Subject: Sideboard for the dining range

We need a low sideboard cabinet for people in flats who store tableware and linen in the dining room. We expect to sell about 2,000 a year. It travels flat-packed, and the owner builds it with a screwdriver and a hammer, plus a drill for the wall.

It has to fit a space 1,550 mm wide, under a window sill at 850 mm. It may stand out from the wall by 550 mm at most, handles included. Empty, it should stay below 70 kg so that two people can move it. Skirting boards are up to 12 mm thick and 80 mm high, and the cabinet should still stand up against the wall. Floors can be 8 mm out of level. Room humidity runs from 30 to 70 %.

Cutlery, napkins and candles each need their own drawer. Each drawer should take a 330 x 290 mm tray, carry 8 kg and open at least 230 mm. Long platters need a cupboard at least 800 mm wide inside with no upright in the way. It should have a shelf for 15 kg, and its floor should take 25 kg. The top must carry 35 kg with everything still opening freely. Doors should open to 95 degrees or more, and a door and a drawer may be open together without touching.

Many buyers have children. The cabinet must fasten to the wall. Once fastened, it must stay up if a 25 kg child hangs on an open drawer, even if the drawer suffers. Before it is fastened, it must stand with one full drawer open.

We would like a muted green with wood grain faintly visible, warm metal accents, and a quiet upright texture somewhere on the front.

## Design

**1. What governs the layout**

The 800 mm cupboard and the three drawers compete for 1,550 mm of width. The sill limits the stack of drawers, and tipping limits how far they open.

Putting the drawers in the middle would let both doors hinge on the outer sides and swing freely. It also splits the cupboard: even at 1,550 mm wide, each half would be only about 520 mm. Sliding doors uncover half the opening at a time, about 455 mm. So the drawers go at the left end, and a pair of hinged doors closes one cupboard.

The body is 1,400 x 450 mm and 753 mm high. The drawer bay is 427.5 mm wide and the cupboard 910.5 mm. A fourth drawer of the same height would add 205 mm and pass the sill.

**2. Fronts inside the frame, with controlled gaps**

All fronts sit between the top, bottom and sides, 3 mm behind the sides' front edges. Doors are 450 x 610 mm and drawer fronts 420.5 x 200 mm. Gaps are 3.5 mm at the sides, 5 mm above and 3 mm below the lowest fronts. The divider's edge lies flush between the drawer fronts and the left door, with a 3.5 mm gap on each side, and both doors take the same inset hinge.

Solid pine would show its grain, but it moves about 0.2 % for each 1 % of moisture. A 450 mm door would grow 3.6 mm over a 4 % swing and close its gap. Pine-veneered MDF shows grain under thin paint and moves far less.

**3. Board thickness, set by mass**

The main boards are 18 mm. About 0.059 m³ of MDF at 750 kg/m³ gives 44 kg. Plywood adds 9 kg, pine 3 kg and fittings about 4 kg, for 60 kg in all. With 25 mm boards the cabinet would weigh about 76 kg.

**4. Keeping the top off the handles**

Only 3 mm is free above the pulls. An 18 mm MDF top spanning the cupboard alone would sag 5.7 mm under 35 kg (5WL³/384EI, E = 2,700 N/mm²). A pine rail, 20 x 70 mm, therefore runs under its front edge. With all 35 kg at mid-span on that rail, it sags 343 × 910.5³ / (48 × 9,000 × 571,700) = 1.05 mm. The rail also carries the doors' bumpers. A 96 mm rear rail supports the top at the back.

The shelf is 22 mm plywood on four steel pins, with three heights to choose from. It sags about 0.7 mm under 15 kg (E = 6,000 N/mm²). An 18 mm MDF shelf would sag 2.8 mm and go on creeping.

**5. An H-shaped base**

Two pine panel legs, 20 x 420 x 95 mm, are joined by one middle rail of the same section. Without the rail, the cupboard floor would sag about 3.6 mm under 25 kg between the divider and the right leg, even if the divider stood firm. The rail has two glides of its own, one directly under the divider.

The legs stop 15 mm short of the bottom board's rear edge, and that board's underside is 99 mm up, so skirting passes beneath. M6 glides screw out 10 mm and keep 10 mm of thread in their inserts.

**6. Drawers that open far enough and no further**

About 387 mm is free between the slides' front end and the rear rail, so 350 mm is the longest slide in 50 mm steps that fits. Three-quarter extension gives 262.5 mm. Full extension would carry the contents 87.5 mm further out for no stated need. Each slide has an out-stop and a rubber detent.

The boxes are 12 mm plywood with 4 mm fibreboard bottoms held in grooves on all four edges.

**7. The left door against the drawers**

Concealed 35 mm cup hinges let the right door open 110 degrees. The left door hinges beside the drawers, and past a right angle it leans towards their path. If the drawer fronts covered the divider's edge, the door at 95 degrees would run about 11 mm into an open one. So the divider runs forward between them and sets door and drawer fronts 25 mm apart. I accept that wider line for the opening it gives.

A restrictor clip on each of the left door's hinges stops it at 95.7 degrees. Its face then starts 35 mm to the side of the drawer fronts and leans back 286 × sin 5.7° = 28 mm by the front of a fully open drawer, which leaves about 7 mm. The door's pull passes about 9 mm ahead of that drawer's front. A clip 0.1 mm too thin would take about 6 mm of the 7, and one 0.1 mm too thick would stop the door at about 94.5 degrees, short of the 95 asked, so its thickness needs close control.

**8. Wall fixing**

Two slotted steel angles join the sides to the wall 577 mm up. Their slots take up gaps from 0 to 15 mm. If the clamping slips, the slot's front end stops the cabinet after 15 mm at most. The wall screws are driven from inside through notches in the backs.

**9. Handles and texture**

Each pull is a bronze-anodised aluminium extrusion hooked over a front's top edge and screwed from behind, so the faces stay unbroken. The top drawer front has 21 V-grooves, 2.5 mm wide and 19.1 mm apart.

**Making it**

- Top, bottom, sides and fronts: CNC-routed from veneered sheet, with edge holes bored in a jig, then sealed and painted. At 2,000 a year this needs no special tooling. Blind bores in their faces are at most 14 mm deep and leave 4 mm or more. The divider and the rear rails are cut the same way from plain MDF.
- Legs, base rail and door stop: planed pine, grain along the length. Rail ends take cams and dowels, because screws hold poorly in end grain.
- Drawer sides and backs: routed and bored plywood, clear-coated.
- Shelf: routed plywood, painted.
- Backs and drawer bottoms: sawn thin fibreboard, with play in 4.8 mm grooves.
- Pulls: sawn from one extrusion with an even 2 mm wall, drilled, tumbled and anodised.
- Bought: slides, hinges, cams, dowels, shelf pins, glides and inserts, bumpers, wall brackets, plugs and screws.

**Assembly**

1. Screw slide channels, hinge plates and cam bolts to the uprights.
2. Join the uprights with the rear rails and door stop, then dowel and screw on the bottom.
3. Build the base, fit its glides and screw it to the bottom.
4. Slide the backs down their grooves, screw them to the rails and fit the brackets.
5. Lower the top and lock its cams from inside.
6. Level the cabinet, fix it to the wall and tighten the brackets.
7. Fit the shelf, the doors and then the drawers.

**Check against the brief**

- Width and height: met, 1,400 of 1,550 mm, and 763 of 850 mm with the glides fully out.
- Depth: met, 482 of 550 mm from wall to pull with the largest wall gap.
- Mass: met by calculation, 60 kg against 70.
- Skirting and floor: met, 15 x 99 mm of room for 12 x 80, and 10 mm of adjustment for 8.
- Humidity: gaps chosen for it; to be tested.
- Tray and opening: met, 377 x 325 mm clear inside for 330 x 290, and 262.5 mm of travel for 230.
- Cupboard width: met, 910 mm inside against 800, and about 820 mm between the hinges with both doors fully open; to be tested with the longest platter.
- Top, 35 kg: met for sag when first loaded, about 1 mm at the middle of the cupboard and 343 × 427.5³ / (48 × 2,700 × 218,700) = 0.9 mm over the drawers, against 3 mm free. Lasting sag isn't shown: creep can treble the figure over the drawers, where the MDF has no front rail, and must be worked out before release; strength to be tested.
- Shelf 15 kg, floor 25 kg, drawers 8 kg: to be tested. The slides are rated at 25 kg.
- Door opening: met for the right door, 110 degrees against 95. The left door's 95.7 is nominal: clips more than about 0.05 mm too thick would miss 95, so their tolerance must be agreed with the hinge maker; the left to be tested with the thickest clips allowed.
- Door and drawer open together: about 7 mm apart by calculation; to be tested with the thinnest clips allowed.
- Standing unfastened with one full drawer open: met by calculation. The cabinet resists with 60 × 9.81 × 0.17 = 100 Nm, and the open drawer and its load take away about 16 Nm.
- Child on a drawer: to be tested. 25 × 9.81 × 0.30 = 74 Nm, or about 130 N at the brackets if the child hangs still and the cabinet's own weight is ignored; one bracket may take most of it. The plugs must suit the wall.
- Flat-pack and hand tools: met; cams and screws take a screwdriver, dowels and inserts a hammer, and no joint between boards needs glue.
- Look: met with tinted paint over veneer, bronze pulls and the grooved front.

Two weak spots remain. Unfastened, with the doors and all three full drawers open, roughly 120 N on a drawer front would tip the cabinet, so the wall fixing is not optional. Dragging it loaded puts an estimated 430 N on the base rail's lower bolts, which needs a test.

design.py (build123d, millimetres) builds the pieces and their assembly, and ends with product, the parts list, where each made piece names the folder of its shop programs.

FILE: design.py
"""Flat-pack sideboard with three drawers and two doors."""
from math import asin, atan2, degrees, dist

from build123d import *


# Carcass and base
WIDTH, BOARD = 1400, 18
DEPTH, LEG_L = 450, 420
OVERHANG, EDGE_R = 4, 3
LEG_T, LEG_H, LEG_INSET, LEG_R = 20, 95, 50, 2
GLIDE_H, GLIDE_Y, GLIDE_AF, STUD_D, STUD_L = 4, 194, 17, 6, 20  # M6 levelling glides, screwed right in
INSERT_D, INSERT_L, COLLAR_D, COLLAR_T = 8, 12, 16, 1  # their flanged inserts
THIN, GROOVE_W, GROOVE_DEEP, TUCK = 4, 4.8, 6, 5.5  # fibreboard in grooves
PLAY, END_PLAY = 0.5, 1  # under a sunk fitting; at each end of the shelf
BACK_Y, BACK_SCREW_INSET = 210, 80
RAIL_H, RAIL_STAGGER = 96, 16  # rear rails, staggered so that their fittings pass in the divider
SHELF_D, SHELF_T, SHELF_Y, PIN_Y, PIN_Z = 396, 22, 8, 160, 292
DOWEL_Y, CAM_Y, SCREW_Y = 160, 128, 96  # fittings either side of mid-depth
LEG_SCREW_YS, BASE_SCREW_XS = (-120, -40, 40, 120), (-448, 0, 448)
BASE_CAM_ZS, BASE_DOWEL_ZS = (-30, 30), (-10, 10)
STOP_T, STOP_H, STOP_DOWEL_ZS = 20, 70, (-20, 20)
BUMPER_D, BUMPER_H = 19, 10  # keeps the stop clear of the pulls' screws and the doors' swing

# Anti-tip kit: slotted steel angles on the sides, screwed into wall plugs from inside, through notches in the backs
BRACKET_L, BRACKET_W, BRACKET_T, BRACKET_FOOT = 90, 20, 2.5, 30
BRACKET_Z, BRACKET_YS, NOTCH_W = 460, (160, 192), 24
WALL_GAP, WALL_HOLE_X = 15, 18  # the slot takes up any gap to the wall from this down to none
PLUG_D, PLUG_L, WALL_SCREW_D, WALL_SCREW_L = 8, 40, 5, 45

# Fronts and pulls
DOOR_W, FRONT_H, FRONT_R, RECESS = 450, 200, 1.5, 3
GAP, GAP_ABOVE, GAP_BELOW = 3.5, 5, 3
FLUTES, FLUTE_W = 21, 2.5
PULL_L, PULL_PROUD, PULL_LIP, PULL_T, PULL_R, PULL_INSET = 120, 24, 9, 2, 0.5, 32
PULL_LEG, PULL_PITCH, PULL_DROP = 26, 64, 12  # screwed leg behind the front

# Drawer boxes on 35 x 350 side-mounted ball slides: two members, three-quarter extension
BOX_T, BOX_H, BOX_L = 12, 160, 350
BOX_FLOOR_Z, BOX_FIX_Z, BOX_BACK_Y = -66, 40, 336
SLIDE_L, SLIDE_H, SLIDE_WEB, RUNNER_H = 350, 35, 1.2, 20
SLIDE_T = 13  # the slide takes 12.7 to 13.5 of room
SLIDE_HOLES, SLIDE_SETBACK = (35, 163, 259), 2  # holes on the 37/32 grid
RUNNER_L, TRAVEL = SLIDE_L - 5, 0.75 * SLIDE_L
LUG_Y, LATCH_Z, LATCH_W = 8, 6.5, 4  # the out-stop, beside the screws' heads

# Fittings of the 32 mm cabinet system
GRID, FACE_BORE = 32, 13
DOWEL_D, DOWEL_L, DOWEL_IN = 8, 30, 12
CAM_D, CAM_REACH = 15, 34  # 15 mm cam connector
CAM_UNDER, BOX_CAM_UNDER = 4.5, 3.5  # below the bolt: the 13.5 housing for 18 board, the 9.5 for 12
BOLT_D, BOLT_IN, BOLT_PILOT, BOLT_SHANK, BOLT_HEAD, BOLT_NECK = 6.3, 11, 5, 6.8, 6.4, 3.6
BOLT_BORE, BOX_BOLT_BORE = 8, 7  # wide where dowels locate the joint
PIN_D, PIN_IN, SPOON_L, SPOON_W, SPOON_T = 5, 10, 12, 8, 2.5  # 5 mm shelf pin
RIBS = 0.08  # oversize of fluted dowels, ribbed pins and inserts
PILOT, CLEAR, SINK, LONG_SCREW = 2.8, 4.5, 8, 40  # 4 mm screws
PULL_PILOT, PULL_CLEAR = 2.5, 4  # 3.5 mm screws

# Slide-on inset hinges with two links; x and y from the rear corner of the door's edge
CUP_D, CUP_EDGE, CUP_PITCH, CUP_OFFSET = 35, 4, 45, 9.5  # 35 mm cup hinge, 45/9.5 pattern
HINGE_Z, PLATE_ROW, CLAMP_Y = 205, 37, 52
ARM_PINS, CUP_PINS = ((23, 20), (34, -9)), ((9, -2), (17, -9))  # of the inner and the outer link
ARM_W, LINK_W, LINK_T, LINK_BOW, HINGE_PIN, FLANGE_T = 14, 10, 4, 13.5, 2.5, 2
POCKET_L, POCKET_DEEP, SADDLE_L, SADDLE_H = 30.6, 11.8, 40, 10
RESTRICTOR_T = 1.1  # stops the left door at 95.7 degrees, clear of the drawers; the right one opens 110

# Places that follow from the sizes
DOOR_H = 3 * FRONT_H + 2 * GAP_ABOVE
INNER_H = GAP_BELOW + DOOR_H + GAP_ABOVE
UNDER_Z = GLIDE_H + LEG_H
FLOOR_Z = UNDER_Z + BOARD
CEILING_Z = FLOOR_Z + INNER_H
INNER_X = WIDTH / 2 - OVERHANG - BOARD
WIDE_BAY = 2 * DOOR_W + 3 * GAP
NARROW_BAY = 2 * INNER_X - WIDE_BAY - BOARD
FRONT_W = NARROW_BAY - 2 * GAP
FLUTE_PITCH = FRONT_W / (FLUTES + 1)
WIDE_X, NARROW_X = INNER_X - WIDE_BAY / 2, NARROW_BAY / 2 - INNER_X
SIDE_X, DIVIDER_X = INNER_X + BOARD / 2, INNER_X - WIDE_BAY - BOARD / 2
UPRIGHT_XS = (-SIDE_X, DIVIDER_X, SIDE_X)
LEG_X = WIDTH / 2 - LEG_INSET - LEG_T / 2
BASE_L = 2 * LEG_X - LEG_T
SIDE_Y = DEPTH / 2 - OVERHANG
FACE_Y = RECESS - SIDE_Y
INSIDE_Y = FACE_Y + BOARD
SLIDE_Y = INSIDE_Y + SLIDE_SETBACK
RAIL_Y = BACK_Y - GROOVE_W / 2 - BOARD / 2
PANEL_Y = RAIL_Y + BOARD / 2 + THIN / 2
STOP_Y = INSIDE_Y + BUMPER_H + STOP_T / 2
BOX_W = NARROW_BAY - 2 * SLIDE_T
BOX_SIDE_X = (BOX_W - BOX_T) / 2
CUP_X = CUP_EDGE + CUP_D / 2
SADDLE_X = SADDLE_H - GAP
WALL_Y = DEPTH / 2 + WALL_GAP
EDGE_BORE = DOWEL_L - DOWEL_IN + 1
LONG_PILOT = LONG_SCREW - BOARD + 2
# Heights above the bottom board
DOOR_Z = GAP_BELOW + DOOR_H / 2
FRONT_ZS = [DOOR_Z + k * (FRONT_H + GAP_ABOVE) for k in (1, 0, -1)]
LONG_RAIL_Z = INNER_H - RAIL_H / 2
SHORT_RAIL_Z = LONG_RAIL_Z - RAIL_STAGGER
STOP_Z = INNER_H - STOP_H / 2

BOTH = (-1, 1)
RIGHT, LEFT, REAR, FORE, UP, DOWN = (1, 0, 0), (-1, 0, 0), (0, 1, 0), (0, -1, 0), (0, 0, 1), (0, 0, -1)
MIN, MID, MAX = Align.MIN, Align.CENTER, Align.MAX


def facing(way, points):
    """Places on a face that looks the given way."""
    return [Plane(point, z_dir=way).location for point in points]


def bore(d, depth, way, points):
    """Flat-bottomed holes in the face that looks the given way."""
    with Locations(facing(way, points)):
        Hole(d / 2, depth)


def countersink(depth, way, points):
    with Locations(facing(way, points)):
        CounterSinkHole(CLEAR / 2, SINK / 2, depth, 90)


def pairs(xs, y, z):
    """A point before and one behind mid-depth at each x."""
    return [(x, s * y, z) for x in xs for s in BOTH]


def base_screws(z):
    return [(s * LEG_X, y, z) for s in BOTH for y in LEG_SCREW_YS] + [(x, 0, z) for x in BASE_SCREW_XS]


def rail_glides(z):
    """One under the divider, and its twin under the cupboard."""
    return [(s * DIVIDER_X, 0, z) for s in BOTH]


def back_screws(x, bay, y, z):
    return [(x + s * (bay / 2 - BACK_SCREW_INSET), y, z) for s in BOTH]


def cut_rail_ends(length, thick, cam_side, cam_zs, dowel_zs):
    """Bores for dowels, bolts and cams at both ends of a rail that lies along x."""
    for s in BOTH:
        bore(DOWEL_D, EDGE_BORE, (s, 0, 0), [(s * length / 2, 0, z) for z in dowel_zs])
        bore(BOLT_BORE, CAM_REACH, (s, 0, 0), [(s * length / 2, 0, z) for z in cam_zs])
        bore(CAM_D, thick / 2 + CAM_UNDER, (0, cam_side, 0),
             [(s * (length / 2 - CAM_REACH), cam_side * thick / 2, z) for z in cam_zs])


def cut_rail_seat(way, x, y, z, cam_zs, dowel_zs):
    """Their mates in the face that the rail butts against."""
    bore(BOLT_PILOT, FACE_BORE, way, [(x, y, z + k) for k in cam_zs])
    bore(DOWEL_D, FACE_BORE, way, [(x, y, z + k) for k in dowel_zs])


def deck(way):
    """Top or bottom board; its inner face is z = 0 and looks the given way."""
    with BuildPart() as p:
        Box(WIDTH, DEPTH, BOARD, align=(MID, MID, MAX if way == UP else MIN))
        fillet(p.edges(), EDGE_R)
        with BuildSketch(), Locations((0, BACK_Y)):
            SlotOverall(2 * SIDE_X, GROOVE_W)
        extrude(amount=GROOVE_DEEP, both=True, mode=Mode.SUBTRACT)
        bore(DOWEL_D, FACE_BORE, way, pairs(UPRIGHT_XS, DOWEL_Y, 0))
    return p.part


def make_top():
    with BuildPart() as p:
        add(deck(DOWN))
        bore(BOLT_PILOT, FACE_BORE, DOWN, pairs(UPRIGHT_XS, CAM_Y, 0))
    return p.part


def make_bottom():
    with BuildPart() as p:
        add(deck(UP))
        countersink(BOARD, DOWN, pairs(UPRIGHT_XS, SCREW_Y, -BOARD))
        countersink(BOARD, UP, base_screws(0))
        bore(DOWEL_D, FACE_BORE, DOWN, pairs((-LEG_X, LEG_X), DOWEL_Y, -BOARD))
    return p.part


def upright(front_y, cam_side):
    """Side or divider, standing on z = 0, with its joints to top and bottom."""
    with BuildPart() as p:
        with Locations((0, front_y, 0)):
            Box(BOARD, SIDE_Y - front_y, INNER_H, align=(MID, MIN, MIN))
        bore(DOWEL_D, EDGE_BORE, DOWN, pairs([0], DOWEL_Y, 0))
        bore(PILOT, LONG_PILOT, DOWN, pairs([0], SCREW_Y, 0))
        bore(DOWEL_D, EDGE_BORE, UP, pairs([0], DOWEL_Y, INNER_H))
        bore(BOLT_BORE, CAM_REACH, UP, pairs([0], CAM_Y, INNER_H))
        bore(CAM_D, BOARD / 2 + CAM_UNDER, (cam_side, 0, 0), pairs([cam_side * BOARD / 2], CAM_Y, INNER_H - CAM_REACH))
    return p.part


def cut_rear_joints(side, rail_z):
    """The back's groove and the rear rail's holes in one face of an upright."""
    x, way = side * BOARD / 2, (side, 0, 0)
    with Locations((x, BACK_Y, INNER_H / 2)):
        Box(2 * GROOVE_DEEP, GROOVE_W, INNER_H, mode=Mode.SUBTRACT)
    cut_rail_seat(way, x, RAIL_Y, rail_z, [0], (-GRID, GRID))


def cut_drawer_face(side):
    cut_rear_joints(side, SHORT_RAIL_Z)
    bore(PILOT, FACE_BORE + 1, (side, 0, 0),
         [(side * BOARD / 2, SLIDE_Y + y, z) for z in FRONT_ZS for y in SLIDE_HOLES])


def cut_cupboard_face(side):
    x, way = side * BOARD / 2, (side, 0, 0)
    cut_rear_joints(side, LONG_RAIL_Z)
    cut_rail_seat(way, x, STOP_Y, STOP_Z, [0], STOP_DOWEL_ZS)
    bore(PIN_D, PIN_IN + 1, way, [(x, s * PIN_Y, PIN_Z + k * GRID) for s in BOTH for k in (-1, 0, 1)])
    bore(PILOT, FACE_BORE, way,
         [(x, INSIDE_Y + PLATE_ROW, DOOR_Z + h * HINGE_Z + s * GRID / 2) for h in BOTH for s in BOTH])


def side_panel(inward, cut_face):
    with BuildPart() as p:
        add(upright(-SIDE_Y, inward))
        fillet(p.edges().filter_by(Axis.Z).group_by(Axis.Y)[0], EDGE_R)
        cut_face(inward)
        bore(PILOT, FACE_BORE + 1, (inward, 0, 0), [(inward * BOARD / 2, y, BRACKET_Z) for y in BRACKET_YS])
    return p.part


def make_left_side():
    return side_panel(1, cut_drawer_face)


def make_right_side():
    return side_panel(-1, cut_cupboard_face)


def make_divider():  # its front edge lies flush between drawer fronts and door
    with BuildPart() as p:
        add(upright(FACE_Y, 1))
        fillet(p.edges().filter_by(Axis.Z).group_by(Axis.Y)[0], FRONT_R)
        cut_drawer_face(-1)
        cut_cupboard_face(1)
    return p.part


def rear_rail(bay):
    with BuildPart() as p:
        Box(bay, BOARD, RAIL_H)
        cut_rail_ends(bay, BOARD, -1, [0], (-GRID, GRID))
        bore(PILOT, FACE_BORE, REAR, back_screws(0, bay, BOARD / 2, 0))
    return p.part


def make_short_rail():
    return rear_rail(NARROW_BAY)


def make_long_rail():
    return rear_rail(WIDE_BAY)


def back_panel(bay, outer, rail_z):
    with BuildPart() as p:
        with Locations((0, 0, -GROOVE_DEEP)):
            Box(bay + 2 * TUCK, THIN, INNER_H + 2 * TUCK, align=(MID, MID, MIN))
        with BuildSketch(Plane.XZ), Locations((outer * bay / 2, BRACKET_Z)):
            SlotCenterToCenter(2 * WALL_HOLE_X, NOTCH_W)
        extrude(amount=THIN, both=True, mode=Mode.SUBTRACT)
        bore(CLEAR, THIN, FORE, back_screws(0, bay, -THIN / 2, rail_z))
    return p.part


def make_narrow_back():
    return back_panel(NARROW_BAY, -1, SHORT_RAIL_Z)


def make_wide_back():
    return back_panel(WIDE_BAY, 1, LONG_RAIL_Z)


def make_shelf():
    with BuildPart() as p:
        Box(WIDE_BAY - 2 * END_PLAY, SHELF_D, SHELF_T, align=(MID, MID, MIN))
        fillet(p.edges().filter_by(Axis.X).group_by(Axis.Y)[0], FRONT_R)
    return p.part


def make_door_stop():  # spans the cupboard and carries the top's front edge
    with BuildPart() as p:
        Box(WIDE_BAY, STOP_T, STOP_H)
        fillet(p.edges().filter_by(Axis.X), LEG_R)
        cut_rail_ends(WIDE_BAY, STOP_T, 1, [0], STOP_DOWEL_ZS)
    return p.part


def make_leg():
    with BuildPart() as p:
        Box(LEG_T, LEG_L, LEG_H)
        fillet(p.edges(), LEG_R)
        bore(DOWEL_D, EDGE_BORE, UP, pairs([0], DOWEL_Y, LEG_H / 2))
        bore(PILOT, LONG_PILOT, UP, [(0, y, LEG_H / 2) for y in LEG_SCREW_YS])
        cut_rail_seat(RIGHT, LEG_T / 2, 0, 0, BASE_CAM_ZS, BASE_DOWEL_ZS)
        bore(INSERT_D, STUD_L + 1, DOWN, pairs([0], GLIDE_Y, -LEG_H / 2))
    return p.part


def make_base_rail():
    with BuildPart() as p:
        Box(BASE_L, LEG_T, LEG_H)
        fillet(p.edges().filter_by(Axis.X), LEG_R)
        cut_rail_ends(BASE_L, LEG_T, 1, BASE_CAM_ZS, BASE_DOWEL_ZS)
        bore(PILOT, LONG_PILOT, UP, [(x, 0, LEG_H / 2) for x in BASE_SCREW_XS])
        bore(INSERT_D, STUD_L + 1, DOWN, rail_glides(-LEG_H / 2))
    return p.part


def front_panel(width, height, pull_x):
    """Door or drawer front; the origin is the middle of its back."""
    with BuildPart() as p:
        Box(width, BOARD, height, align=(MID, MAX, MID))
        fillet(p.edges(), FRONT_R)
        bore(PULL_PILOT, FACE_BORE + 1, REAR, [(pull_x + s * PULL_PITCH / 2, 0, height / 2 - PULL_DROP) for s in BOTH])
    return p.part


def make_plain_front():
    with BuildPart() as p:
        add(front_panel(FRONT_W, FRONT_H, 0))
        with BuildSketch(Plane.XZ), Locations((0, BOX_FLOOR_Z)):
            SlotCenterToCenter(2 * BOX_SIDE_X, GROOVE_W)
        extrude(amount=GROOVE_DEEP, mode=Mode.SUBTRACT)
        bore(BOLT_PILOT, FACE_BORE, REAR, [(s * BOX_SIDE_X, 0, k * BOX_FIX_Z) for s in BOTH for k in BOTH])
    return p.part


def make_grooved_front():
    with BuildPart() as p:
        add(make_plain_front())
        with BuildSketch(), Locations((0, -BOARD)), GridLocations(FLUTE_PITCH, 0, FLUTES, 1):
            RegularPolygon(FLUTE_W / 2, 4)
        extrude(amount=FRONT_H / 2, both=True, mode=Mode.SUBTRACT)
    return p.part


def door(hinge_side):
    cup_x = hinge_side * (DOOR_W / 2 - CUP_X)
    with BuildPart() as p:
        add(front_panel(DOOR_W, DOOR_H, hinge_side * (PULL_INSET + PULL_L / 2 - DOOR_W / 2)))
        bore(CUP_D, FACE_BORE, REAR, [(cup_x, 0, h * HINGE_Z) for h in BOTH])
        bore(PILOT, FACE_BORE, REAR,
             [(cup_x - hinge_side * CUP_OFFSET, 0, h * HINGE_Z + s * CUP_PITCH / 2) for h in BOTH for s in BOTH])
    return p.part


def make_left_door():
    return door(-1)


def make_right_door():
    return door(1)


def drawer_side(side):
    x, out = side * BOX_T / 2, (side, 0, 0)
    with BuildPart() as p:
        Box(BOX_T, BOX_L, BOX_H, align=(MID, MIN, MID))
        fillet(p.edges().filter_by(Axis.Y).group_by(Axis.Z)[-1], FRONT_R)
        with Locations((-x, BOX_L / 2, BOX_FLOOR_Z)):
            Box(2 * GROOVE_DEEP, BOX_L, GROOVE_W, mode=Mode.SUBTRACT)
        bore(BOX_BOLT_BORE, CAM_REACH, FORE, [(0, 0, k * BOX_FIX_Z) for k in BOTH])
        bore(CAM_D, BOX_T / 2 + BOX_CAM_UNDER, out, [(x, CAM_REACH, k * BOX_FIX_Z) for k in BOTH])
        bore(PILOT, BOX_T - 2.5, out, [(x, SLIDE_SETBACK + y, 0) for y in SLIDE_HOLES])
        countersink(BOX_T, out, [(x, BOX_BACK_Y, k * BOX_FIX_Z) for k in BOTH])
    return p.part


def make_left_drawer_side():
    return drawer_side(-1)


def make_right_drawer_side():
    return drawer_side(1)


def make_drawer_back():
    length = BOX_W - 2 * BOX_T
    with BuildPart() as p:
        Box(length, BOX_T, BOX_H)
        fillet(p.edges().filter_by(Axis.X).group_by(Axis.Z)[-1], FRONT_R)
        with Locations((0, -BOX_T / 2, BOX_FLOOR_Z)):
            Box(length, 2 * GROOVE_DEEP, GROOVE_W, mode=Mode.SUBTRACT)
        for s in BOTH:
            bore(PILOT, LONG_SCREW - BOX_T + 2, (s, 0, 0), [(s * length / 2, 0, k * BOX_FIX_Z) for k in BOTH])
    return p.part


def make_drawer_bottom():
    with BuildPart() as p:
        Box(BOX_W - 2 * BOX_T + 2 * TUCK, BOX_BACK_Y - BOX_T / 2 + 2 * TUCK, THIN, align=(MID, MIN, MIN))
    return p.part


def pull_section():
    """The extrusion, about the rear top edge of the front that it sits on."""
    nose = -BOARD - PULL_PROUD
    with BuildSketch() as s:
        Polygon((PULL_T, PULL_T), (nose, PULL_T), (nose, PULL_T - PULL_LIP), (nose + PULL_T, PULL_T - PULL_LIP),
                (nose + PULL_T, 0), (0, 0), (0, -PULL_LEG), (PULL_T, -PULL_LEG), align=None)
        fillet(s.vertices().filter_by(lambda v: v.Y < PULL_T / 2), PULL_R)
        fillet(s.vertices().group_by(Axis.Y)[-1], PULL_R + PULL_T)
    return s.sketch


def make_pull():
    with BuildPart() as p:
        with BuildSketch(Plane.YZ):
            add(pull_section())
        extrude(amount=PULL_L / 2, both=True)
        bore(PULL_CLEAR, PULL_T, REAR, [(s * PULL_PITCH / 2, PULL_T, -PULL_DROP) for s in BOTH])
    return p.part


# Bought fittings
def make_slide_channel():
    with BuildPart() as p:
        Box(SLIDE_T - 2, SLIDE_L, SLIDE_H, align=(MIN, MIN, MID))
        with Locations((SLIDE_WEB, 0, 0)):
            Box(SLIDE_T, RUNNER_L, RUNNER_H + 0.2, align=(MIN, MIN, MID), mode=Mode.SUBTRACT)
        with Locations((SLIDE_T / 2, 0, 0)):
            Box(4.2, RUNNER_L, SLIDE_H - 3.8, align=(MID, MIN, MID), mode=Mode.SUBTRACT)
        with Locations((0, LUG_Y, LATCH_Z)):
            Box(SLIDE_T / 2, 3, LATCH_W, align=(MIN, MAX, MID))
        bore(CLEAR, SLIDE_WEB, LEFT, [(0, y, 0) for y in SLIDE_HOLES])
    return p.part


def make_slide_runner():
    with BuildPart() as p:
        with Locations((SLIDE_T / 2, 0, 0)):
            Box(SLIDE_T / 2, RUNNER_L, RUNNER_H, align=(MIN, MIN, MID))
            Box(4, RUNNER_L, SLIDE_H - 4, align=(MID, MIN, MID))
        Box(SLIDE_T - SLIDE_WEB, SLIDE_L, RUNNER_H - 2 * SLIDE_WEB, align=(MIN, MIN, MID), mode=Mode.SUBTRACT)
        bore(CLEAR, SLIDE_WEB, RIGHT, [(SLIDE_T, y, 0) for y in SLIDE_HOLES])
    return p.part


def make_slide_latch():  # rides in over the lug and hooks behind it; its tab frees the drawer
    web = SLIDE_T / 2 - SLIDE_WEB
    with BuildPart() as p:
        with BuildSketch(Plane.XY.offset(LATCH_Z)), Locations((SLIDE_T / 2, LUG_Y + TRAVEL)):
            Polygon((web, 58), (web - 1.5, 58), (web - 1.5, 48), (0.5, 12), (-1.5, 2), (-1.5, 0), (0.5, 0),
                    (0.5, -60), (2, -60), (2, 12), (web, 48), align=None)
        extrude(amount=LATCH_W / 2, both=True)
    return p.part

def make_slide_detent():  # rubber on the channel's rear stop, squeezed by the shut runner
    with BuildPart() as p:
        with Locations((SLIDE_T / 2, RUNNER_L, 0)):
            Box(4, 10, RUNNER_H - 2 * SLIDE_WEB + 0.6, align=(MIN, MAX, MID))
        chamfer(p.edges().filter_by(Axis.X).group_by(Axis.Y)[0], 2)
    return p.part

def make_hinge_cup():
    with BuildPart() as p:
        with BuildSketch(Plane.XZ), Locations((CUP_X, 0)):
            Circle(CUP_D / 2 - 0.15)
        extrude(amount=FACE_BORE - PLAY)
        with BuildSketch(Plane.XZ), Locations((CUP_X + CUP_OFFSET, 0)):
            SlotCenterToCenter(CUP_PITCH, 2 * SINK, rotation=90)
        extrude(amount=-FLANGE_T)
        with Locations((CUP_X, -POCKET_DEEP, 0)):
            Box(POCKET_L, BOARD, ARM_W + 0.2, align=(MID, MIN, MID), mode=Mode.SUBTRACT)
        with Locations((0, -LINK_T, 0)):
            Box(CUP_X, BOARD, LINK_W + 0.2, align=(MIN, MIN, MID), mode=Mode.SUBTRACT)
        with Locations(*CUP_PINS):  # shouldered pins
            Cylinder(LINK_T / 2, ARM_W + 1)
            Cylinder(LINK_T / 2, LINK_W + 0.2, mode=Mode.SUBTRACT)
            Cylinder(HINGE_PIN / 2, ARM_W)
        countersink(FLANGE_T, REAR, [(CUP_X + CUP_OFFSET, FLANGE_T, s * CUP_PITCH / 2) for s in BOTH])
    return p.part


def link(path):
    with BuildPart() as p:
        with BuildSketch():
            SlotArc(path, LINK_T)
            with Locations(path @ 0, path @ 1):
                Circle(HINGE_PIN / 2 + 0.05, mode=Mode.SUBTRACT)
        extrude(amount=LINK_W / 2, both=True)
    return p.part


def make_inner_link():  # curves round the edge of the open door
    return link(SagittaArc(ARM_PINS[0], CUP_PINS[0], LINK_BOW))


def make_outer_link():
    return link(Line(ARM_PINS[1], CUP_PINS[1]))


def make_restrictor():  # a clip astride the outer link, where the inner link's eye meets it
    with BuildPart() as p:
        with Locations(Pos(CUP_PINS[1]) * Pos(6.6, -LINK_T / 2)):
            Box(5, LINK_T + RESTRICTOR_T, ARM_W - 1, align=(MID, MIN, MID))
            Box(5, LINK_T, LINK_W, align=(MID, MIN, MID), mode=Mode.SUBTRACT)
    return p.part


def link_swing(pad):
    """How far the cup turns on the outer link until that link, or a pad on it, meets the inner link's eye."""
    (x0, y0), (x1, y1) = CUP_PINS
    return degrees(atan2(y0 - y1, x0 - x1) - asin((LINK_T + pad) / dist(*CUP_PINS)))


def make_hinge_arm():  # its forked tail slides under the clamp screw; the closing spring is inside
    (_, top), (x, y), web = *ARM_PINS, SADDLE_X + FLANGE_T
    with BuildPart() as p:
        with BuildSketch():
            Polygon((x - 2.5, y), (x + 2.5, y), (x + 2.5, 15), (22, 30), (web, CLAMP_Y - 8), (web, CLAMP_Y + 8),
                    (0, CLAMP_Y + 8), (0, top), (22, top - 4), (x - 1, 8), align=None)
            with Locations((x, y)):
                Circle(2.5)
        extrude(amount=ARM_W / 2, both=True)
        with Locations((0, top + LINK_T, 0), (SADDLE_X - x - 3, 2 * CLAMP_Y, 0)):  # room for the links and the saddle
            Box(x + 3, 2 * CLAMP_Y, LINK_W + 0.2, align=(MIN, MAX, MID), mode=Mode.SUBTRACT)
        with BuildSketch(Plane.YZ), Locations((CLAMP_Y + 4, 0)):
            SlotCenterToCenter(12, CLEAR)
        extrude(amount=web, mode=Mode.SUBTRACT)
        with Locations(*ARM_PINS):
            Cylinder(HINGE_PIN / 2, ARM_W)
        with Locations(facing(RIGHT, [(web, PLATE_ROW, 0)])):  # the screw that sets the door's side gap
            Cylinder(3.5, 12, align=(MID, MID, MIN))
    return p.part


def make_hinge_plate():
    with BuildPart() as p:
        with BuildSketch(Plane.YZ.offset(-GAP)), Locations((PLATE_ROW, 0)):
            SlotCenterToCenter(GRID, 2 * SINK, rotation=90)
        extrude(amount=FLANGE_T)
        with Locations((-GAP, PLATE_ROW, 0)):
            Box(SADDLE_H, SADDLE_L, LINK_W, align=(MIN, MID, MID))
        bore(4, SADDLE_H, RIGHT, [(SADDLE_X, CLAMP_Y, 0)])
        countersink(FLANGE_T, RIGHT, [(FLANGE_T - GAP, PLATE_ROW, s * GRID / 2) for s in BOTH])
    return p.part


def make_cam(board, under):
    with BuildPart() as p:
        with Locations((0, 0, board / 2)):
            Cylinder(CAM_D / 2 - 0.15, board / 2 + under, align=(MID, MID, MAX))
            Box(8, 1.5, 3, mode=Mode.SUBTRACT)
            Box(1.5, 8, 3, mode=Mode.SUBTRACT)
        with BuildSketch(Plane.XY.offset(-under)):  # the head's seat and its way in
            SlotCenterPoint((-CAM_D / 2, 0), (0, 0), BOLT_HEAD)
        extrude(amount=under + BOLT_HEAD / 2 + 0.3, mode=Mode.SUBTRACT)
        with Locations((0, BOLT_NECK / 2, 0)):
            Box(CAM_D, CAM_D, BOLT_NECK + 0.2, align=(MID, MAX, MID), mode=Mode.SUBTRACT)
    return p.part


def make_cam_bolt():
    with BuildPart() as p:
        Cylinder(BOLT_D / 2, BOLT_IN, align=(MID, MID, MAX))
        Cylinder(BOLT_SHANK / 2, CAM_REACH - CAM_D / 2 - 1, align=(MID, MID, MIN))
        Cylinder(BOLT_NECK / 2, CAM_REACH, align=(MID, MID, MIN))
        with Locations((0, 0, CAM_REACH)):
            Sphere(BOLT_HEAD / 2)
    return p.part


def make_dowel():
    with BuildPart() as p:
        with Locations((0, 0, -DOWEL_IN)):
            Cylinder((DOWEL_D + RIBS) / 2, DOWEL_L, align=(MID, MID, MIN))
        chamfer(p.edges().filter_by(GeomType.CIRCLE), 0.8)
    return p.part


def make_shelf_pin():  # the shelf lies on its flat spoon
    with BuildPart() as p:
        with BuildSketch(Plane.YZ):
            Circle((PIN_D + RIBS) / 2)
        extrude(amount=-PIN_IN)
        with BuildSketch():
            Rectangle(SPOON_L, SPOON_W, align=(MIN, MID))
            fillet(vertices().group_by(Axis.X)[-1], 3)
        extrude(amount=SPOON_T / 2, both=True)
    return p.part


def make_wood_screw(d, length):
    with BuildPart() as p:
        with BuildSketch(Plane.XZ):
            Polygon((0, 0), (0, -length), (0.15, -length), (d / 2, 1.2 * d - length), (d / 2, -d / 2), (d, 0), align=None)
        revolve(axis=Axis.Z)
    return p.part


def make_pan_screw(d, length):
    with BuildPart() as p:
        with BuildSketch(Plane.XZ):
            Polygon((0, -length), (0.1 * d, -length), (d / 2, 0.8 * d - length), (d / 2, 0), (0.95 * d, 0),
                    (0.95 * d, d / 2), (0.65 * d, 0.83 * d), (0, 0.83 * d), align=None)
        revolve(axis=Axis.Z)
    return p.part


def make_clamp_screw():  # ISO 7045 M4 x 8
    with BuildPart() as p:
        with BuildSketch(Plane.XZ):
            Polygon((0, -8), (2, -8), (2, 0), (4, 0), (4, 1.3), (2.5, 3.1), (0, 3.1), align=None)
        revolve(axis=Axis.Z)
    return p.part


def make_glide():
    with BuildPart() as p:
        with BuildSketch():
            RegularPolygon(GLIDE_AF / 2, 6, major_radius=False, rotation=30)
        extrude(amount=GLIDE_H - COLLAR_T)
        Cylinder(STUD_D / 2, GLIDE_H - COLLAR_T + STUD_L, align=(MID, MID, MIN))
    return p.part


def make_glide_insert():
    with BuildPart() as p:
        Cylinder(COLLAR_D / 2, COLLAR_T, align=(MID, MID, MAX))
        Cylinder((INSERT_D + RIBS) / 2, INSERT_L, align=(MID, MID, MIN))
        Hole(STUD_D / 2)
    return p.part


def make_bumper():
    with BuildPart() as p:
        Cone(0.42 * BUMPER_D, BUMPER_D / 2, BUMPER_H, align=(MID, MID, MAX))
    return p.part


def make_wall_bracket():  # about the corner between the side's inner face and the wall
    front, rear = (y - WALL_Y for y in BRACKET_YS)
    with BuildPart() as p:
        Box(BRACKET_FOOT, BRACKET_L, BRACKET_W, align=(MIN, MAX, MID))
        with Locations((BRACKET_T, -BRACKET_T, 0)):
            Box(BRACKET_FOOT, BRACKET_L, BRACKET_W, align=(MIN, MAX, MID), mode=Mode.SUBTRACT)
        fillet(p.edges().filter_by(Axis.Z).sort_by_distance((0, 0, 0))[:2], BRACKET_T)
        with BuildSketch(Plane.YZ), Locations(((front + rear + WALL_GAP) / 2, 0)):
            SlotCenterToCenter(rear - front + WALL_GAP, CLEAR)
        extrude(amount=BRACKET_T, mode=Mode.SUBTRACT)
        bore(WALL_SCREW_D + 0.5, BRACKET_T, REAR, [(WALL_HOLE_X, 0, 0)])
    return p.part


def make_wall_plug():
    with BuildPart() as p:
        Cylinder(PLUG_D / 2, PLUG_L, align=(MID, MID, MAX))
        Hole(0.35 * WALL_SCREW_D)
    return p.part


def some(piece, first, count=1):
    """Names of copies that follow one another."""
    return [f"{piece}-{first + k}" for k in range(count)]


def put(copies, way, travel=60):
    return {"put": copies, "from": way, "travel": travel}


def lock(piece, places, first, count, way_out=()):
    """Each cam drops over its bolt and takes half a turn."""
    axes = [place.z_axis for place in places[first - 1:]]
    return [{"put": [name], "path": [axis.direction * 30, *way_out],
             "turn": {"at": axis.position, "axis": axis.direction, "angle": 180}}
            for name, axis in zip(some(piece, first, count), axes)]


def rail_ends(x, y, z, length, cam_way):
    """A cam joint's z runs along its bolt, and its x toward the cam's face."""
    return [Plane((x + s * length / 2, y, z), cam_way, (-s, 0, 0)).location for s in BOTH]


def spread(joints, heights):
    return [joint * Pos(0, z) for joint in joints for z in heights]


def thread(male, d, pitch, start, end):
    return [{"male": male, "d": d, "pitch": pitch, "from": start, "to": end}]


def chipboard_screw(d, length):
    return {"bought": f"pan-head chipboard screw {d}x{length}", "material": "cold-heading steel C10C", "finish": "zinc steel",
            "threads": thread(True, d, -0.45 * d, (0, 0, 0), (0, 0, -length))}


if __name__ == "__main__":
    hand = {-1: Rot(0, 0, 0), 1: Rot(0, 180, 0)}  # a left-hand fitting is turned over for the right

    # Carcass and base
    rails = [(NARROW_X, NARROW_BAY, FLOOR_Z + SHORT_RAIL_Z), (WIDE_X, WIDE_BAY, FLOOR_Z + LONG_RAIL_Z)]
    rear_ends = [end for x, bay, z in rails for end in rail_ends(x, RAIL_Y, z, bay, FORE)]
    back_holes = facing(REAR, [at for x, bay, z in rails for at in back_screws(x, bay, PANEL_Y + THIN / 2, z)])
    stop_ends = rail_ends(WIDE_X, STOP_Y, FLOOR_Z + STOP_Z, WIDE_BAY, REAR)
    base_ends = rail_ends(0, 0, UNDER_Z - LEG_H / 2, BASE_L, REAR)
    top_joints = [Plane(at, LEFT if at[0] > 0 else RIGHT, DOWN).location for at in pairs(UPRIGHT_XS, CAM_Y, CEILING_Z)]
    cam_joints = rear_ends + stop_ends + top_joints + spread(base_ends, BASE_CAM_ZS)
    to_cam = Pos(0, 0, CAM_REACH) * Rot(0, 90, 0)
    cams = [joint * to_cam for joint in cam_joints]
    dowels = (spread(rear_ends, (-GRID, GRID)) + spread(stop_ends, STOP_DOWEL_ZS)
              + facing(UP, pairs(UPRIGHT_XS, DOWEL_Y, FLOOR_Z)) + facing(DOWN, pairs(UPRIGHT_XS, DOWEL_Y, CEILING_Z))
              + spread(base_ends, BASE_DOWEL_ZS) + facing(DOWN, pairs((-LEG_X, LEG_X), DOWEL_Y, UNDER_Z)))
    pins = [Pos(WIDE_X + s * WIDE_BAY / 2, k * PIN_Y, FLOOR_Z + PIN_Z) * hand[s] for s in BOTH for k in BOTH]
    feet = [Pos(at) for at in pairs((-LEG_X, LEG_X), GLIDE_Y, 0) + rail_glides(0)]
    brackets = [Pos(s * INNER_X, WALL_Y, FLOOR_Z + BRACKET_Z) * hand[s] for s in BOTH]
    bracket_holes = facing(RIGHT, [(BRACKET_T, y - WALL_Y, 0) for y in BRACKET_YS])
    wall_holes = [at * Pos(WALL_HOLE_X, 0) * Rot(90, 0, 0) for at in brackets]

    # Drawers, from the top down, and the left hand before the right
    boxes = [Pos(NARROW_X, INSIDE_Y, FLOOR_Z + z) for z in FRONT_ZS]
    slides = [box * Pos(s * NARROW_BAY / 2, SLIDE_SETBACK) * hand[s] for box in boxes for s in BOTH]
    corners = [(box, s, k * BOX_FIX_Z) for box in boxes for s in BOTH for k in BOTH]
    box_joints = [box * Plane((s * BOX_SIDE_X, 0, z), (s, 0, 0), REAR).location for box, s, z in corners]
    box_cams = [joint * to_cam for joint in box_joints]
    long_screws = (facing(DOWN, pairs(UPRIGHT_XS, SCREW_Y, UNDER_Z)) + facing(UP, base_screws(FLOOR_Z))
                   + [box * Pos(s * BOX_W / 2, BOX_BACK_Y, z) * Rot(0, s * 90, 0) for box, s, z in corners])

    # Doors and pulls
    edges = {s: Pos(WIDE_X + s * (WIDE_BAY / 2 - GAP), INSIDE_Y, FLOOR_Z + DOOR_Z) * hand[s] for s in BOTH}
    hinges = [Pos(0, 0, h * HINGE_Z) * edges[s] for s in BOTH for h in BOTH]
    plate_holes = facing(RIGHT, [(FLANGE_T - GAP, PLATE_ROW, s * GRID / 2) for s in BOTH])
    cup_holes = facing(REAR, [(CUP_X + CUP_OFFSET, FLANGE_T, s * CUP_PITCH / 2) for s in BOTH])
    pulls = ([box * Pos(0, 0, FRONT_H / 2) for box in boxes]
             + [Pos(WIDE_X + s * (GAP / 2 + PULL_INSET + PULL_L / 2), INSIDE_Y, CEILING_Z - GAP_ABOVE) for s in BOTH])
    pull_holes = facing(REAR, [(s * PULL_PITCH / 2, PULL_T, -PULL_DROP) for s in BOTH])
    bumpers = facing(REAR, [(WIDE_X + s * BUMPER_D, INSIDE_Y + BUMPER_H, CEILING_Z - BUMPER_D) for s in BOTH])

    leg, plain_front, pull = make_leg(), make_plain_front(), make_pull()
    box_left, box_right = make_left_drawer_side(), make_right_drawer_side()
    box_back, box_bottom = make_drawer_back(), make_drawer_bottom()
    channel, runner, latch, detent = make_slide_channel(), make_slide_runner(), make_slide_latch(), make_slide_detent()
    cup, arm, plate = make_hinge_cup(), make_hinge_arm(), make_hinge_plate()
    inner_link, outer_link, restrictor = make_inner_link(), make_outer_link(), make_restrictor()
    cam, box_cam, bolt = make_cam(BOARD, CAM_UNDER), make_cam(BOX_T, BOX_CAM_UNDER), make_cam_bolt()
    dowel, pin, bumper = make_dowel(), make_shelf_pin(), make_bumper()
    glide, insert, bracket, plug = make_glide(), make_glide_insert(), make_wall_bracket(), make_wall_plug()
    long_screw, hinge_screw, clamp_screw = make_wood_screw(4, LONG_SCREW), make_wood_screw(4, 14), make_clamp_screw()
    pan_sizes = {**dict.fromkeys(("Channel screw", "Back screw", "Bracket screw"), (4, 14)),
                 "Runner screw": (4, 10), "Pull screw": (3.5, 15), "Wall screw": (WALL_SCREW_D, WALL_SCREW_L)}
    channel_screw, back_screw, bracket_screw, runner_screw, pull_screw, wall_screw = (
        make_pan_screw(*size) for size in pan_sizes.values())

    assembly = Compound(children=[
        Pos(0, 0, FLOOR_Z) * make_bottom(),  # Bottom-1
        Pos(0, 0, CEILING_Z) * make_top(),  # Top-1
        Pos(-SIDE_X, 0, FLOOR_Z) * make_left_side(),  # Left side-1
        Pos(DIVIDER_X, 0, FLOOR_Z) * make_divider(),  # Divider-1
        Pos(SIDE_X, 0, FLOOR_Z) * make_right_side(),  # Right side-1
        Pos(NARROW_X, RAIL_Y, FLOOR_Z + SHORT_RAIL_Z) * make_short_rail(),  # Short rail-1
        Pos(WIDE_X, RAIL_Y, FLOOR_Z + LONG_RAIL_Z) * make_long_rail(),  # Long rail-1
        Pos(NARROW_X, PANEL_Y, FLOOR_Z) * make_narrow_back(),  # Narrow back-1
        Pos(WIDE_X, PANEL_Y, FLOOR_Z) * make_wide_back(),  # Wide back-1
        Pos(WIDE_X, SHELF_Y, FLOOR_Z + PIN_Z + SPOON_T / 2) * make_shelf(),  # Shelf-1
        Pos(WIDE_X, STOP_Y, FLOOR_Z + STOP_Z) * make_door_stop(),  # Door stop-1
        Pos(-LEG_X, 0, UNDER_Z - LEG_H / 2) * leg,  # Leg-1
        Pos(LEG_X, 0, UNDER_Z - LEG_H / 2) * Rot(0, 0, 180) * leg,  # Leg-2
        Pos(0, 0, UNDER_Z - LEG_H / 2) * make_base_rail(),  # Base rail-1
        Pos(WIDE_X - (DOOR_W + GAP) / 2, INSIDE_Y, FLOOR_Z + DOOR_Z) * make_left_door(),  # Left door-1
        Pos(WIDE_X + (DOOR_W + GAP) / 2, INSIDE_Y, FLOOR_Z + DOOR_Z) * make_right_door(),  # Right door-1
        boxes[0] * make_grooved_front(),  # Grooved front-1
        *[at * plain_front for at in boxes[1:]],  # Plain front
        *[box * Pos(-BOX_SIDE_X, 0) * box_left for box in boxes],  # Left drawer side
        *[box * Pos(BOX_SIDE_X, 0) * box_right for box in boxes],  # Right drawer side
        *[box * Pos(0, BOX_BACK_Y) * box_back for box in boxes],  # Drawer back
        *[box * Pos(0, -TUCK, BOX_FLOOR_Z - GROOVE_W / 2) * box_bottom for box in boxes],  # Drawer bottom
        *[at * pull for at in pulls],  # Pull
        *[at * channel for at in slides],  # Slide channel
        *[at * runner for at in slides],  # Slide runner
        *[at * latch for at in slides],  # Slide latch
        *[at * detent for at in slides],  # Slide detent
        *[at * plate for at in hinges],  # Hinge plate
        *[at * arm for at in hinges],  # Hinge arm
        *[at * cup for at in hinges],  # Hinge cup
        *[at * inner_link for at in hinges],  # Inner link
        *[at * outer_link for at in hinges],  # Outer link
        *[at * restrictor for at in hinges[:2]],  # Restrictor
        *[at * bolt for at in cam_joints + box_joints],  # Cam bolt
        *[at * cam for at in cams],  # Carcass cam
        *[at * box_cam for at in box_cams],  # Drawer cam
        *[at * dowel for at in dowels],  # Dowel
        *[at * pin for at in pins],  # Shelf pin
        *[at * glide for at in feet],  # Glide
        *[at * Pos(0, 0, GLIDE_H) * insert for at in feet],  # Glide insert
        *[at * bumper for at in bumpers],  # Bumper
        *[at * bracket for at in brackets],  # Wall bracket
        *[at * plug for at in wall_holes],  # Wall plug
        *[at * long_screw for at in long_screws],  # Long screw
        *[at * Pos(SADDLE_X + FLANGE_T, CLAMP_Y) * Rot(0, 90, 0) * clamp_screw for at in hinges],  # Clamp screw
        *[at * hole * hinge_screw for holes in (plate_holes, cup_holes) for at in hinges for hole in holes],  # Hinge screw
        *[at * Pos(SLIDE_WEB, y) * Rot(0, 90, 0) * channel_screw for at in slides for y in SLIDE_HOLES],  # Channel screw
        *[at * Pos(SLIDE_T - SLIDE_WEB, y) * Rot(0, -90, 0) * runner_screw for at in slides for y in SLIDE_HOLES],  # Runner screw
        *[at * hole * pull_screw for at in pulls for hole in pull_holes],  # Pull screw
        *[at * back_screw for at in back_holes],  # Back screw
        *[at * hole * bracket_screw for at in brackets for hole in bracket_holes],  # Bracket screw
        *[at * Pos(0, 0, BRACKET_T) * wall_screw for at in wall_holes],  # Wall screw
    ])

    def channel_steps(first, way):
        return [step for k in range(first, 7, 2) for step in (
            put(some("Slide channel", k) + some("Slide detent", k), way), put(some("Channel screw", 3 * k - 2, 3), way))]

    def plate_steps(first, way):
        return [put(some("Hinge plate", first, 2) + some("Shelf pin", first, 2), way),
                put(some("Hinge screw", 2 * first - 1, 4) + some("Clamp screw", first, 2), way)]

    def end_fittings(k, way):
        """The bolt and dowels for one end of a rear rail or of the door stop."""
        return put(some("Cam bolt", k) + some("Dowel", 2 * k - 1, 2), way)

    def leg_steps(k, way):
        return [{"put": some("Leg", k)}, put(some("Cam bolt", 2 * k + 11, 2) + some("Dowel", 2 * k + 23, 2), way)]

    def pull_steps(k):
        return [put(some("Pull", k), UP), put(some("Pull screw", 2 * k - 1, 2), REAR)]

    def drawer_steps(k, front):
        steps = [{"put": [front]}, *pull_steps(k), put(some("Cam bolt", 4 * k + 13, 4), REAR),
                 put(some("Left drawer side", k) + some("Right drawer side", k), REAR),
                 *lock("Drawer cam", box_cams, 4 * k - 3, 4),
                 put(some("Drawer bottom", k), REAR, DEPTH), put(some("Drawer back", k), REAR)]
        for n, way in ((2 * k - 1, LEFT), (2 * k, RIGHT)):
            steps += [put(some("Long screw", 2 * n + 16, 2), way), put(some("Slide runner", n) + some("Slide latch", n), way),
                      put(some("Runner screw", 3 * n - 2, 3), way)]
        return steps

    def door_steps(k, panel, *extras):
        parts = ("Hinge cup", "Inner link", "Outer link", "Hinge arm", *extras)
        return [{"put": [panel]}, *pull_steps(k + 3), *[put([f"{part}-{n}" for part in parts], REAR) for n in (2 * k - 1, 2 * k)],
                put(some("Hinge screw", 4 * k + 5, 4), REAR)]

    def pivot(name, on, moves, s, point):
        return {"name": name, "type": "hinge", "on": on, "moves": moves, "at": (edges[s] * Pos(point)).position, "axis": [0, 0, s]}

    drawers = {"top drawer": drawer_steps(1, "Grooved front-1"), "middle drawer": drawer_steps(2, "Plain front-1"),
               "bottom drawer": drawer_steps(3, "Plain front-2")}

    doors = {"left door": door_steps(1, "Left door-1", "Restrictor"), "right door": door_steps(2, "Right door-1")}
    swings = {"left door": link_swing(RESTRICTOR_T), "right door": link_swing(0)}

    links = {"left door inner links": some("Inner link", 1, 2), "right door inner links": some("Inner link", 3, 2),
             "left door outer links": some("Outer link", 1, 2) + some("Restrictor", 1, 2),
             "right door outer links": some("Outer link", 3, 2)}
    not_door = sum(links.values(), some("Hinge arm", 1, 4))
    uprights = ["Left side-1", "Divider-1", "Right side-1"]
    dowelled = ([("Short rail-1", u) for u in uprights[:2]]
                + [(rail, u) for rail in ("Long rail-1", "Door stop-1") for u in uprights[1:]]
                + [(board, u) for board in ("Bottom-1", "Top-1") for u in uprights]
                + [(board, end) for board in ("Base rail-1", "Bottom-1") for end in some("Leg", 1, 2)])
    green = "#688563 paint"
    # top, bottom, sides and fronts are cut from pine-veneered MDF, listed by its core
    made = [("MDF", green, ["Top", "Bottom", "Left side", "Right side", "Divider", "Short rail", "Long rail", "Narrow back",
                            "Wide back", "Left door", "Right door", "Grooved front", "Plain front"]),
            ("pine", green, ["Leg", "Base rail", "Door stop"]),
            ("plywood", green, ["Shelf"]),
            ("plywood", "plywood", ["Left drawer side", "Right drawer side", "Drawer back"]),
            ("MDF", "MDF", ["Drawer bottom"]),
            ("aluminium 6063-T6", "#8c7456 anodised aluminium", ["Pull"])]
    slide_unit = {"bought": "ball-bearing drawer slide 35 x 350, 3/4 extension, 25 kg, with hold-in detent and release lever",
                  "material": "steel DC01", "finish": "zinc steel"}
    hinge_unit = {"bought": "concealed 35 mm cup hinge, inset, slide-on, self-closing, 110 degrees, 95.7 with its restrictor",
                  "material": "steel DC01", "finish": "nickel"}
    plastic = {"material": "acetal (POM)", "finish": "black plastic"}

    product = {
        "name": "Sideboard with three drawers and two doors",
        "yearly": 2000,
        "pieces": {
            **{name: {"folder": name.lower().replace(" ", "_"), "material": material, "finish": finish}
               for material, finish, names in made for name in names},
            "Slide channel": slide_unit | {"grams": 220}, "Slide runner": slide_unit | {"grams": 130},
            "Slide latch": slide_unit | plastic | {"flexible": True},
            "Slide detent": slide_unit | {"material": "rubber", "finish": "black rubber"},
            "Hinge arm": hinge_unit | {"grams": 30}, "Hinge cup": hinge_unit | {"grams": 25},
            "Inner link": hinge_unit, "Outer link": hinge_unit, "Restrictor": hinge_unit | plastic,
            "Hinge plate": {"bought": "slide-on cruciform mounting plate 37/32", "material": "steel DC01", "finish": "nickel",
                            "threads": thread(False, 4, 0.7, (SADDLE_X, CLAMP_Y, 0), (-GAP, CLAMP_Y, 0))},
            "Carcass cam": {"bought": "cam lock 15 x 13.5", "material": "zinc", "finish": "zinc"},
            "Drawer cam": {"bought": "cam lock 15 x 9.5", "material": "zinc", "finish": "zinc"},
            "Cam bolt": {"bought": "cam lock bolt 34 for 5 mm holes", "material": "cold-heading steel C10C", "finish": "zinc steel",
                         "threads": thread(True, BOLT_D, -2, (0, 0, 0), (0, 0, -BOLT_IN))},
            "Dowel": {"bought": "fluted beech dowel 8 x 30", "material": "beech", "finish": "beech"},
            "Shelf pin": {"bought": "spoon shelf pin 5 mm, ribbed", "material": "cold-heading steel C10C", "finish": "nickel"},
            "Glide": {"bought": "levelling glide, steel stud M6 x 20 in a hexagon nylon foot",
                      "material": "cold-heading steel C10C", "finish": "light grey plastic",
                      "threads": thread(True, STUD_D, 1, (0, 0, GLIDE_H - COLLAR_T), (0, 0, GLIDE_H - COLLAR_T + STUD_L))},
            "Glide insert": {"bought": "flanged knock-in insert M6 for 8 mm holes, ribbed", "material": "zinc", "finish": "zinc",
                             "threads": thread(False, STUD_D, 1, (0, 0, -COLLAR_T), (0, 0, INSERT_L))},
            "Bumper": {"bought": f"FOOT {BUMPER_D}x{BUMPER_H}"},
            "Wall bracket": {"bought": "slotted anti-tip angle 90 x 30 x 20 x 2.5", "material": "mild steel S235", "finish": "zinc steel"},
            "Wall plug": {"bought": "nylon wall plug 8 x 40", "material": "PA6", "finish": "grey plastic"},
            "Long screw": {"bought": "WOOD 4x40"}, "Hinge screw": {"bought": "WOOD 4x14"}, "Clamp screw": {"bought": "ISO7045 M4x8"},
            **{name: chipboard_screw(*size) for name, size in pan_sizes.items()},
        },
        "bodies": {"carcass": ["Bottom-1"], **links,
                   **{name: [copy for step in steps for copy in step["put"] if copy not in not_door]
                      for name, steps in (drawers | doors).items()}},
        "joins": [
            # fluted dowels are knocked in dry and take the shear; cams or screws draw each of their joints shut
            *[[peg, board, "press"] for k, two in enumerate(dowelled) for peg in some("Dowel", 2 * k + 1, 2) for board in two],
            # pushed in by hand at one of three heights, and kept in by the shelf's ends
            *[[f"Shelf pin-{k + 1}", uprights[1 + k // 2], "press"] for k in range(4)],
            *[["Shelf-1", peg, "rests"] for peg in some("Shelf pin", 1, 4)],
            *[[pad, "Door stop-1", "glue"] for pad in some("Bumper", 1, 2)],
            *[[f"Glide insert-{k}", foot, "press"] for k, foot in enumerate(["Leg-1"] * 2 + ["Leg-2"] * 2 + ["Base rail-1"] * 2, 1)],
        ],
        "joints": [
            *[{"name": name, "type": "slide", "on": "carcass", "moves": name, "at": box.position, "axis": FORE,
               "range": [0, TRAVEL], "holds_by": [f"Slide runner-{2 * k}", f"Slide detent-{2 * k}"]}
              for k, (name, box) in enumerate(zip(drawers, boxes), 1)],
            *[pivot(f"{name} {kind}", "carcass", f"{name} {kind}", s, point)
              for name, s in zip(doors, BOTH) for kind, point in zip(("inner links", "outer links"), ARM_PINS)],
            # measured against the outer links, which swing too: 110 opens the left door 95.7 degrees, 117 the right one 110
            *[pivot(name, f"{name} outer links", name, s, CUP_PINS[1])
              | {"range": [0, swings[name]], "holds_by": [f"Hinge cup-{2 * k}", f"Outer link-{2 * k}"]}
              for k, (name, s) in enumerate(zip(doors, BOTH), 1)],
        ],
        "loops": [{"between": [name, f"{name} inner links"], "at": (edges[s] * Pos(CUP_PINS[0])).position, "axis": UP}
                  for name, s in zip(doors, BOTH)],
        "stops": [
            *[{"joint": name, "at": at, "between": [f"{part}-{2 * k}", f"Slide channel-{2 * k}"]}
              for k, name in enumerate(drawers, 1) for at, part in ((0, "Slide runner"), (TRAVEL, "Slide latch"))],
            *[{"joint": name, "at": 0, "between": [f"{name.capitalize()}-1", f"Bumper-{k}"]} for k, name in enumerate(doors, 1)],
            {"joint": "left door", "at": swings["left door"], "between": ["Restrictor-2", "Inner link-2"]},
            {"joint": "right door", "at": swings["right door"], "between": ["Outer link-4", "Inner link-4"]},
        ],
        "order": [
            {"put": ["Divider-1"]}, *channel_steps(2, LEFT), *plate_steps(1, RIGHT),
            end_fittings(2, LEFT), end_fittings(3, RIGHT), end_fittings(5, RIGHT),
            put(["Short rail-1"], LEFT), put(["Long rail-1", "Door stop-1"], RIGHT), put(some("Bumper", 1, 2), FORE),
            *lock("Carcass cam", cams, 2, 2), *lock("Carcass cam", cams, 5, 1),
            {"group": "left end", "steps": [{"put": ["Left side-1"]}, *channel_steps(1, RIGHT), end_fittings(1, RIGHT)]},
            put(["@left end"], LEFT), *lock("Carcass cam", cams, 1, 1),
            {"group": "right end", "steps": [
                {"put": ["Right side-1"]}, *plate_steps(3, LEFT), end_fittings(4, LEFT), end_fittings(6, LEFT)]},
            put(["@right end"], RIGHT), *lock("Carcass cam", cams, 4, 1), *lock("Carcass cam", cams, 6, 1),
            put(some("Dowel", 13, 6), DOWN), put(["Bottom-1"], DOWN), put(some("Long screw", 1, 6), DOWN),
            {"group": "base", "steps": [
                *leg_steps(1, RIGHT), put(["Base rail-1"], RIGHT),
                {"group": "right leg", "steps": leg_steps(2, LEFT)}, put(["@right leg"], RIGHT), *lock("Carcass cam", cams, 13, 4),
                put(some("Dowel", 29, 4), UP), put(some("Glide insert", 1, 6), DOWN), put(some("Glide", 1, 6), DOWN)]},
            put(["@base"], DOWN), put(some("Long screw", 7, 11), UP),
            put(["Narrow back-1", "Wide back-1"], UP, CEILING_Z), put(some("Dowel", 19, 6), UP),
            put(some("Back screw", 1, 4), REAR), put(some("Wall bracket", 1, 2), REAR, 2 * BRACKET_L),
            put(some("Bracket screw", 1, 2), RIGHT), put(some("Bracket screw", 3, 2), LEFT),
            {"group": "top", "steps": [{"put": ["Top-1"]}, put(some("Cam bolt", 7, 6), DOWN)]},
            put(["@top"], UP), *lock("Carcass cam", cams, 7, 6, [(0, 0, CAM_REACH - STOP_H - CAM_D), (0, -DEPTH, 0)]),
            put(some("Wall plug", 1, 2), REAR), put(some("Wall screw", 1, 2), FORE, DEPTH + WALL_SCREW_L),
            {"put": ["Shelf-1"], "path": [[0, 0, 10], [0, -DEPTH, 0]]},
            # the hinge arms slide onto their plates, under the clamp screws, which are then tightened
            *[step for name, steps in (doors | drawers).items()
              for step in ({"group": name, "steps": steps}, put([f"@{name}"], FORE, DEPTH))],
        ],
        "show": [
            {"move": dict(zip(drawers, (TRAVEL / 3, 2 * TRAVEL / 3, TRAVEL))), "seconds": 1.5},
            {"move": swings, "seconds": 1.5},
            {"move": dict.fromkeys(drawers, 0), "seconds": 1.5},
            {"move": dict.fromkeys(doors, 0), "seconds": 1.5},
        ],
        "carries": [{"on": ["Top-1"], "newtons": 400}, {"on": ["Shelf-1"], "newtons": 200}, {"on": ["Bottom-1"], "newtons": 300},
                    *[{"on": [copy], "newtons": 100} for copy in some("Drawer bottom", 1, 3)]],
        "spec": {"size": [WIDTH, WALL_Y + WALL_SCREW_L - BRACKET_T - FACE_Y + PULL_PROUD, CEILING_Z + BOARD]},
    }
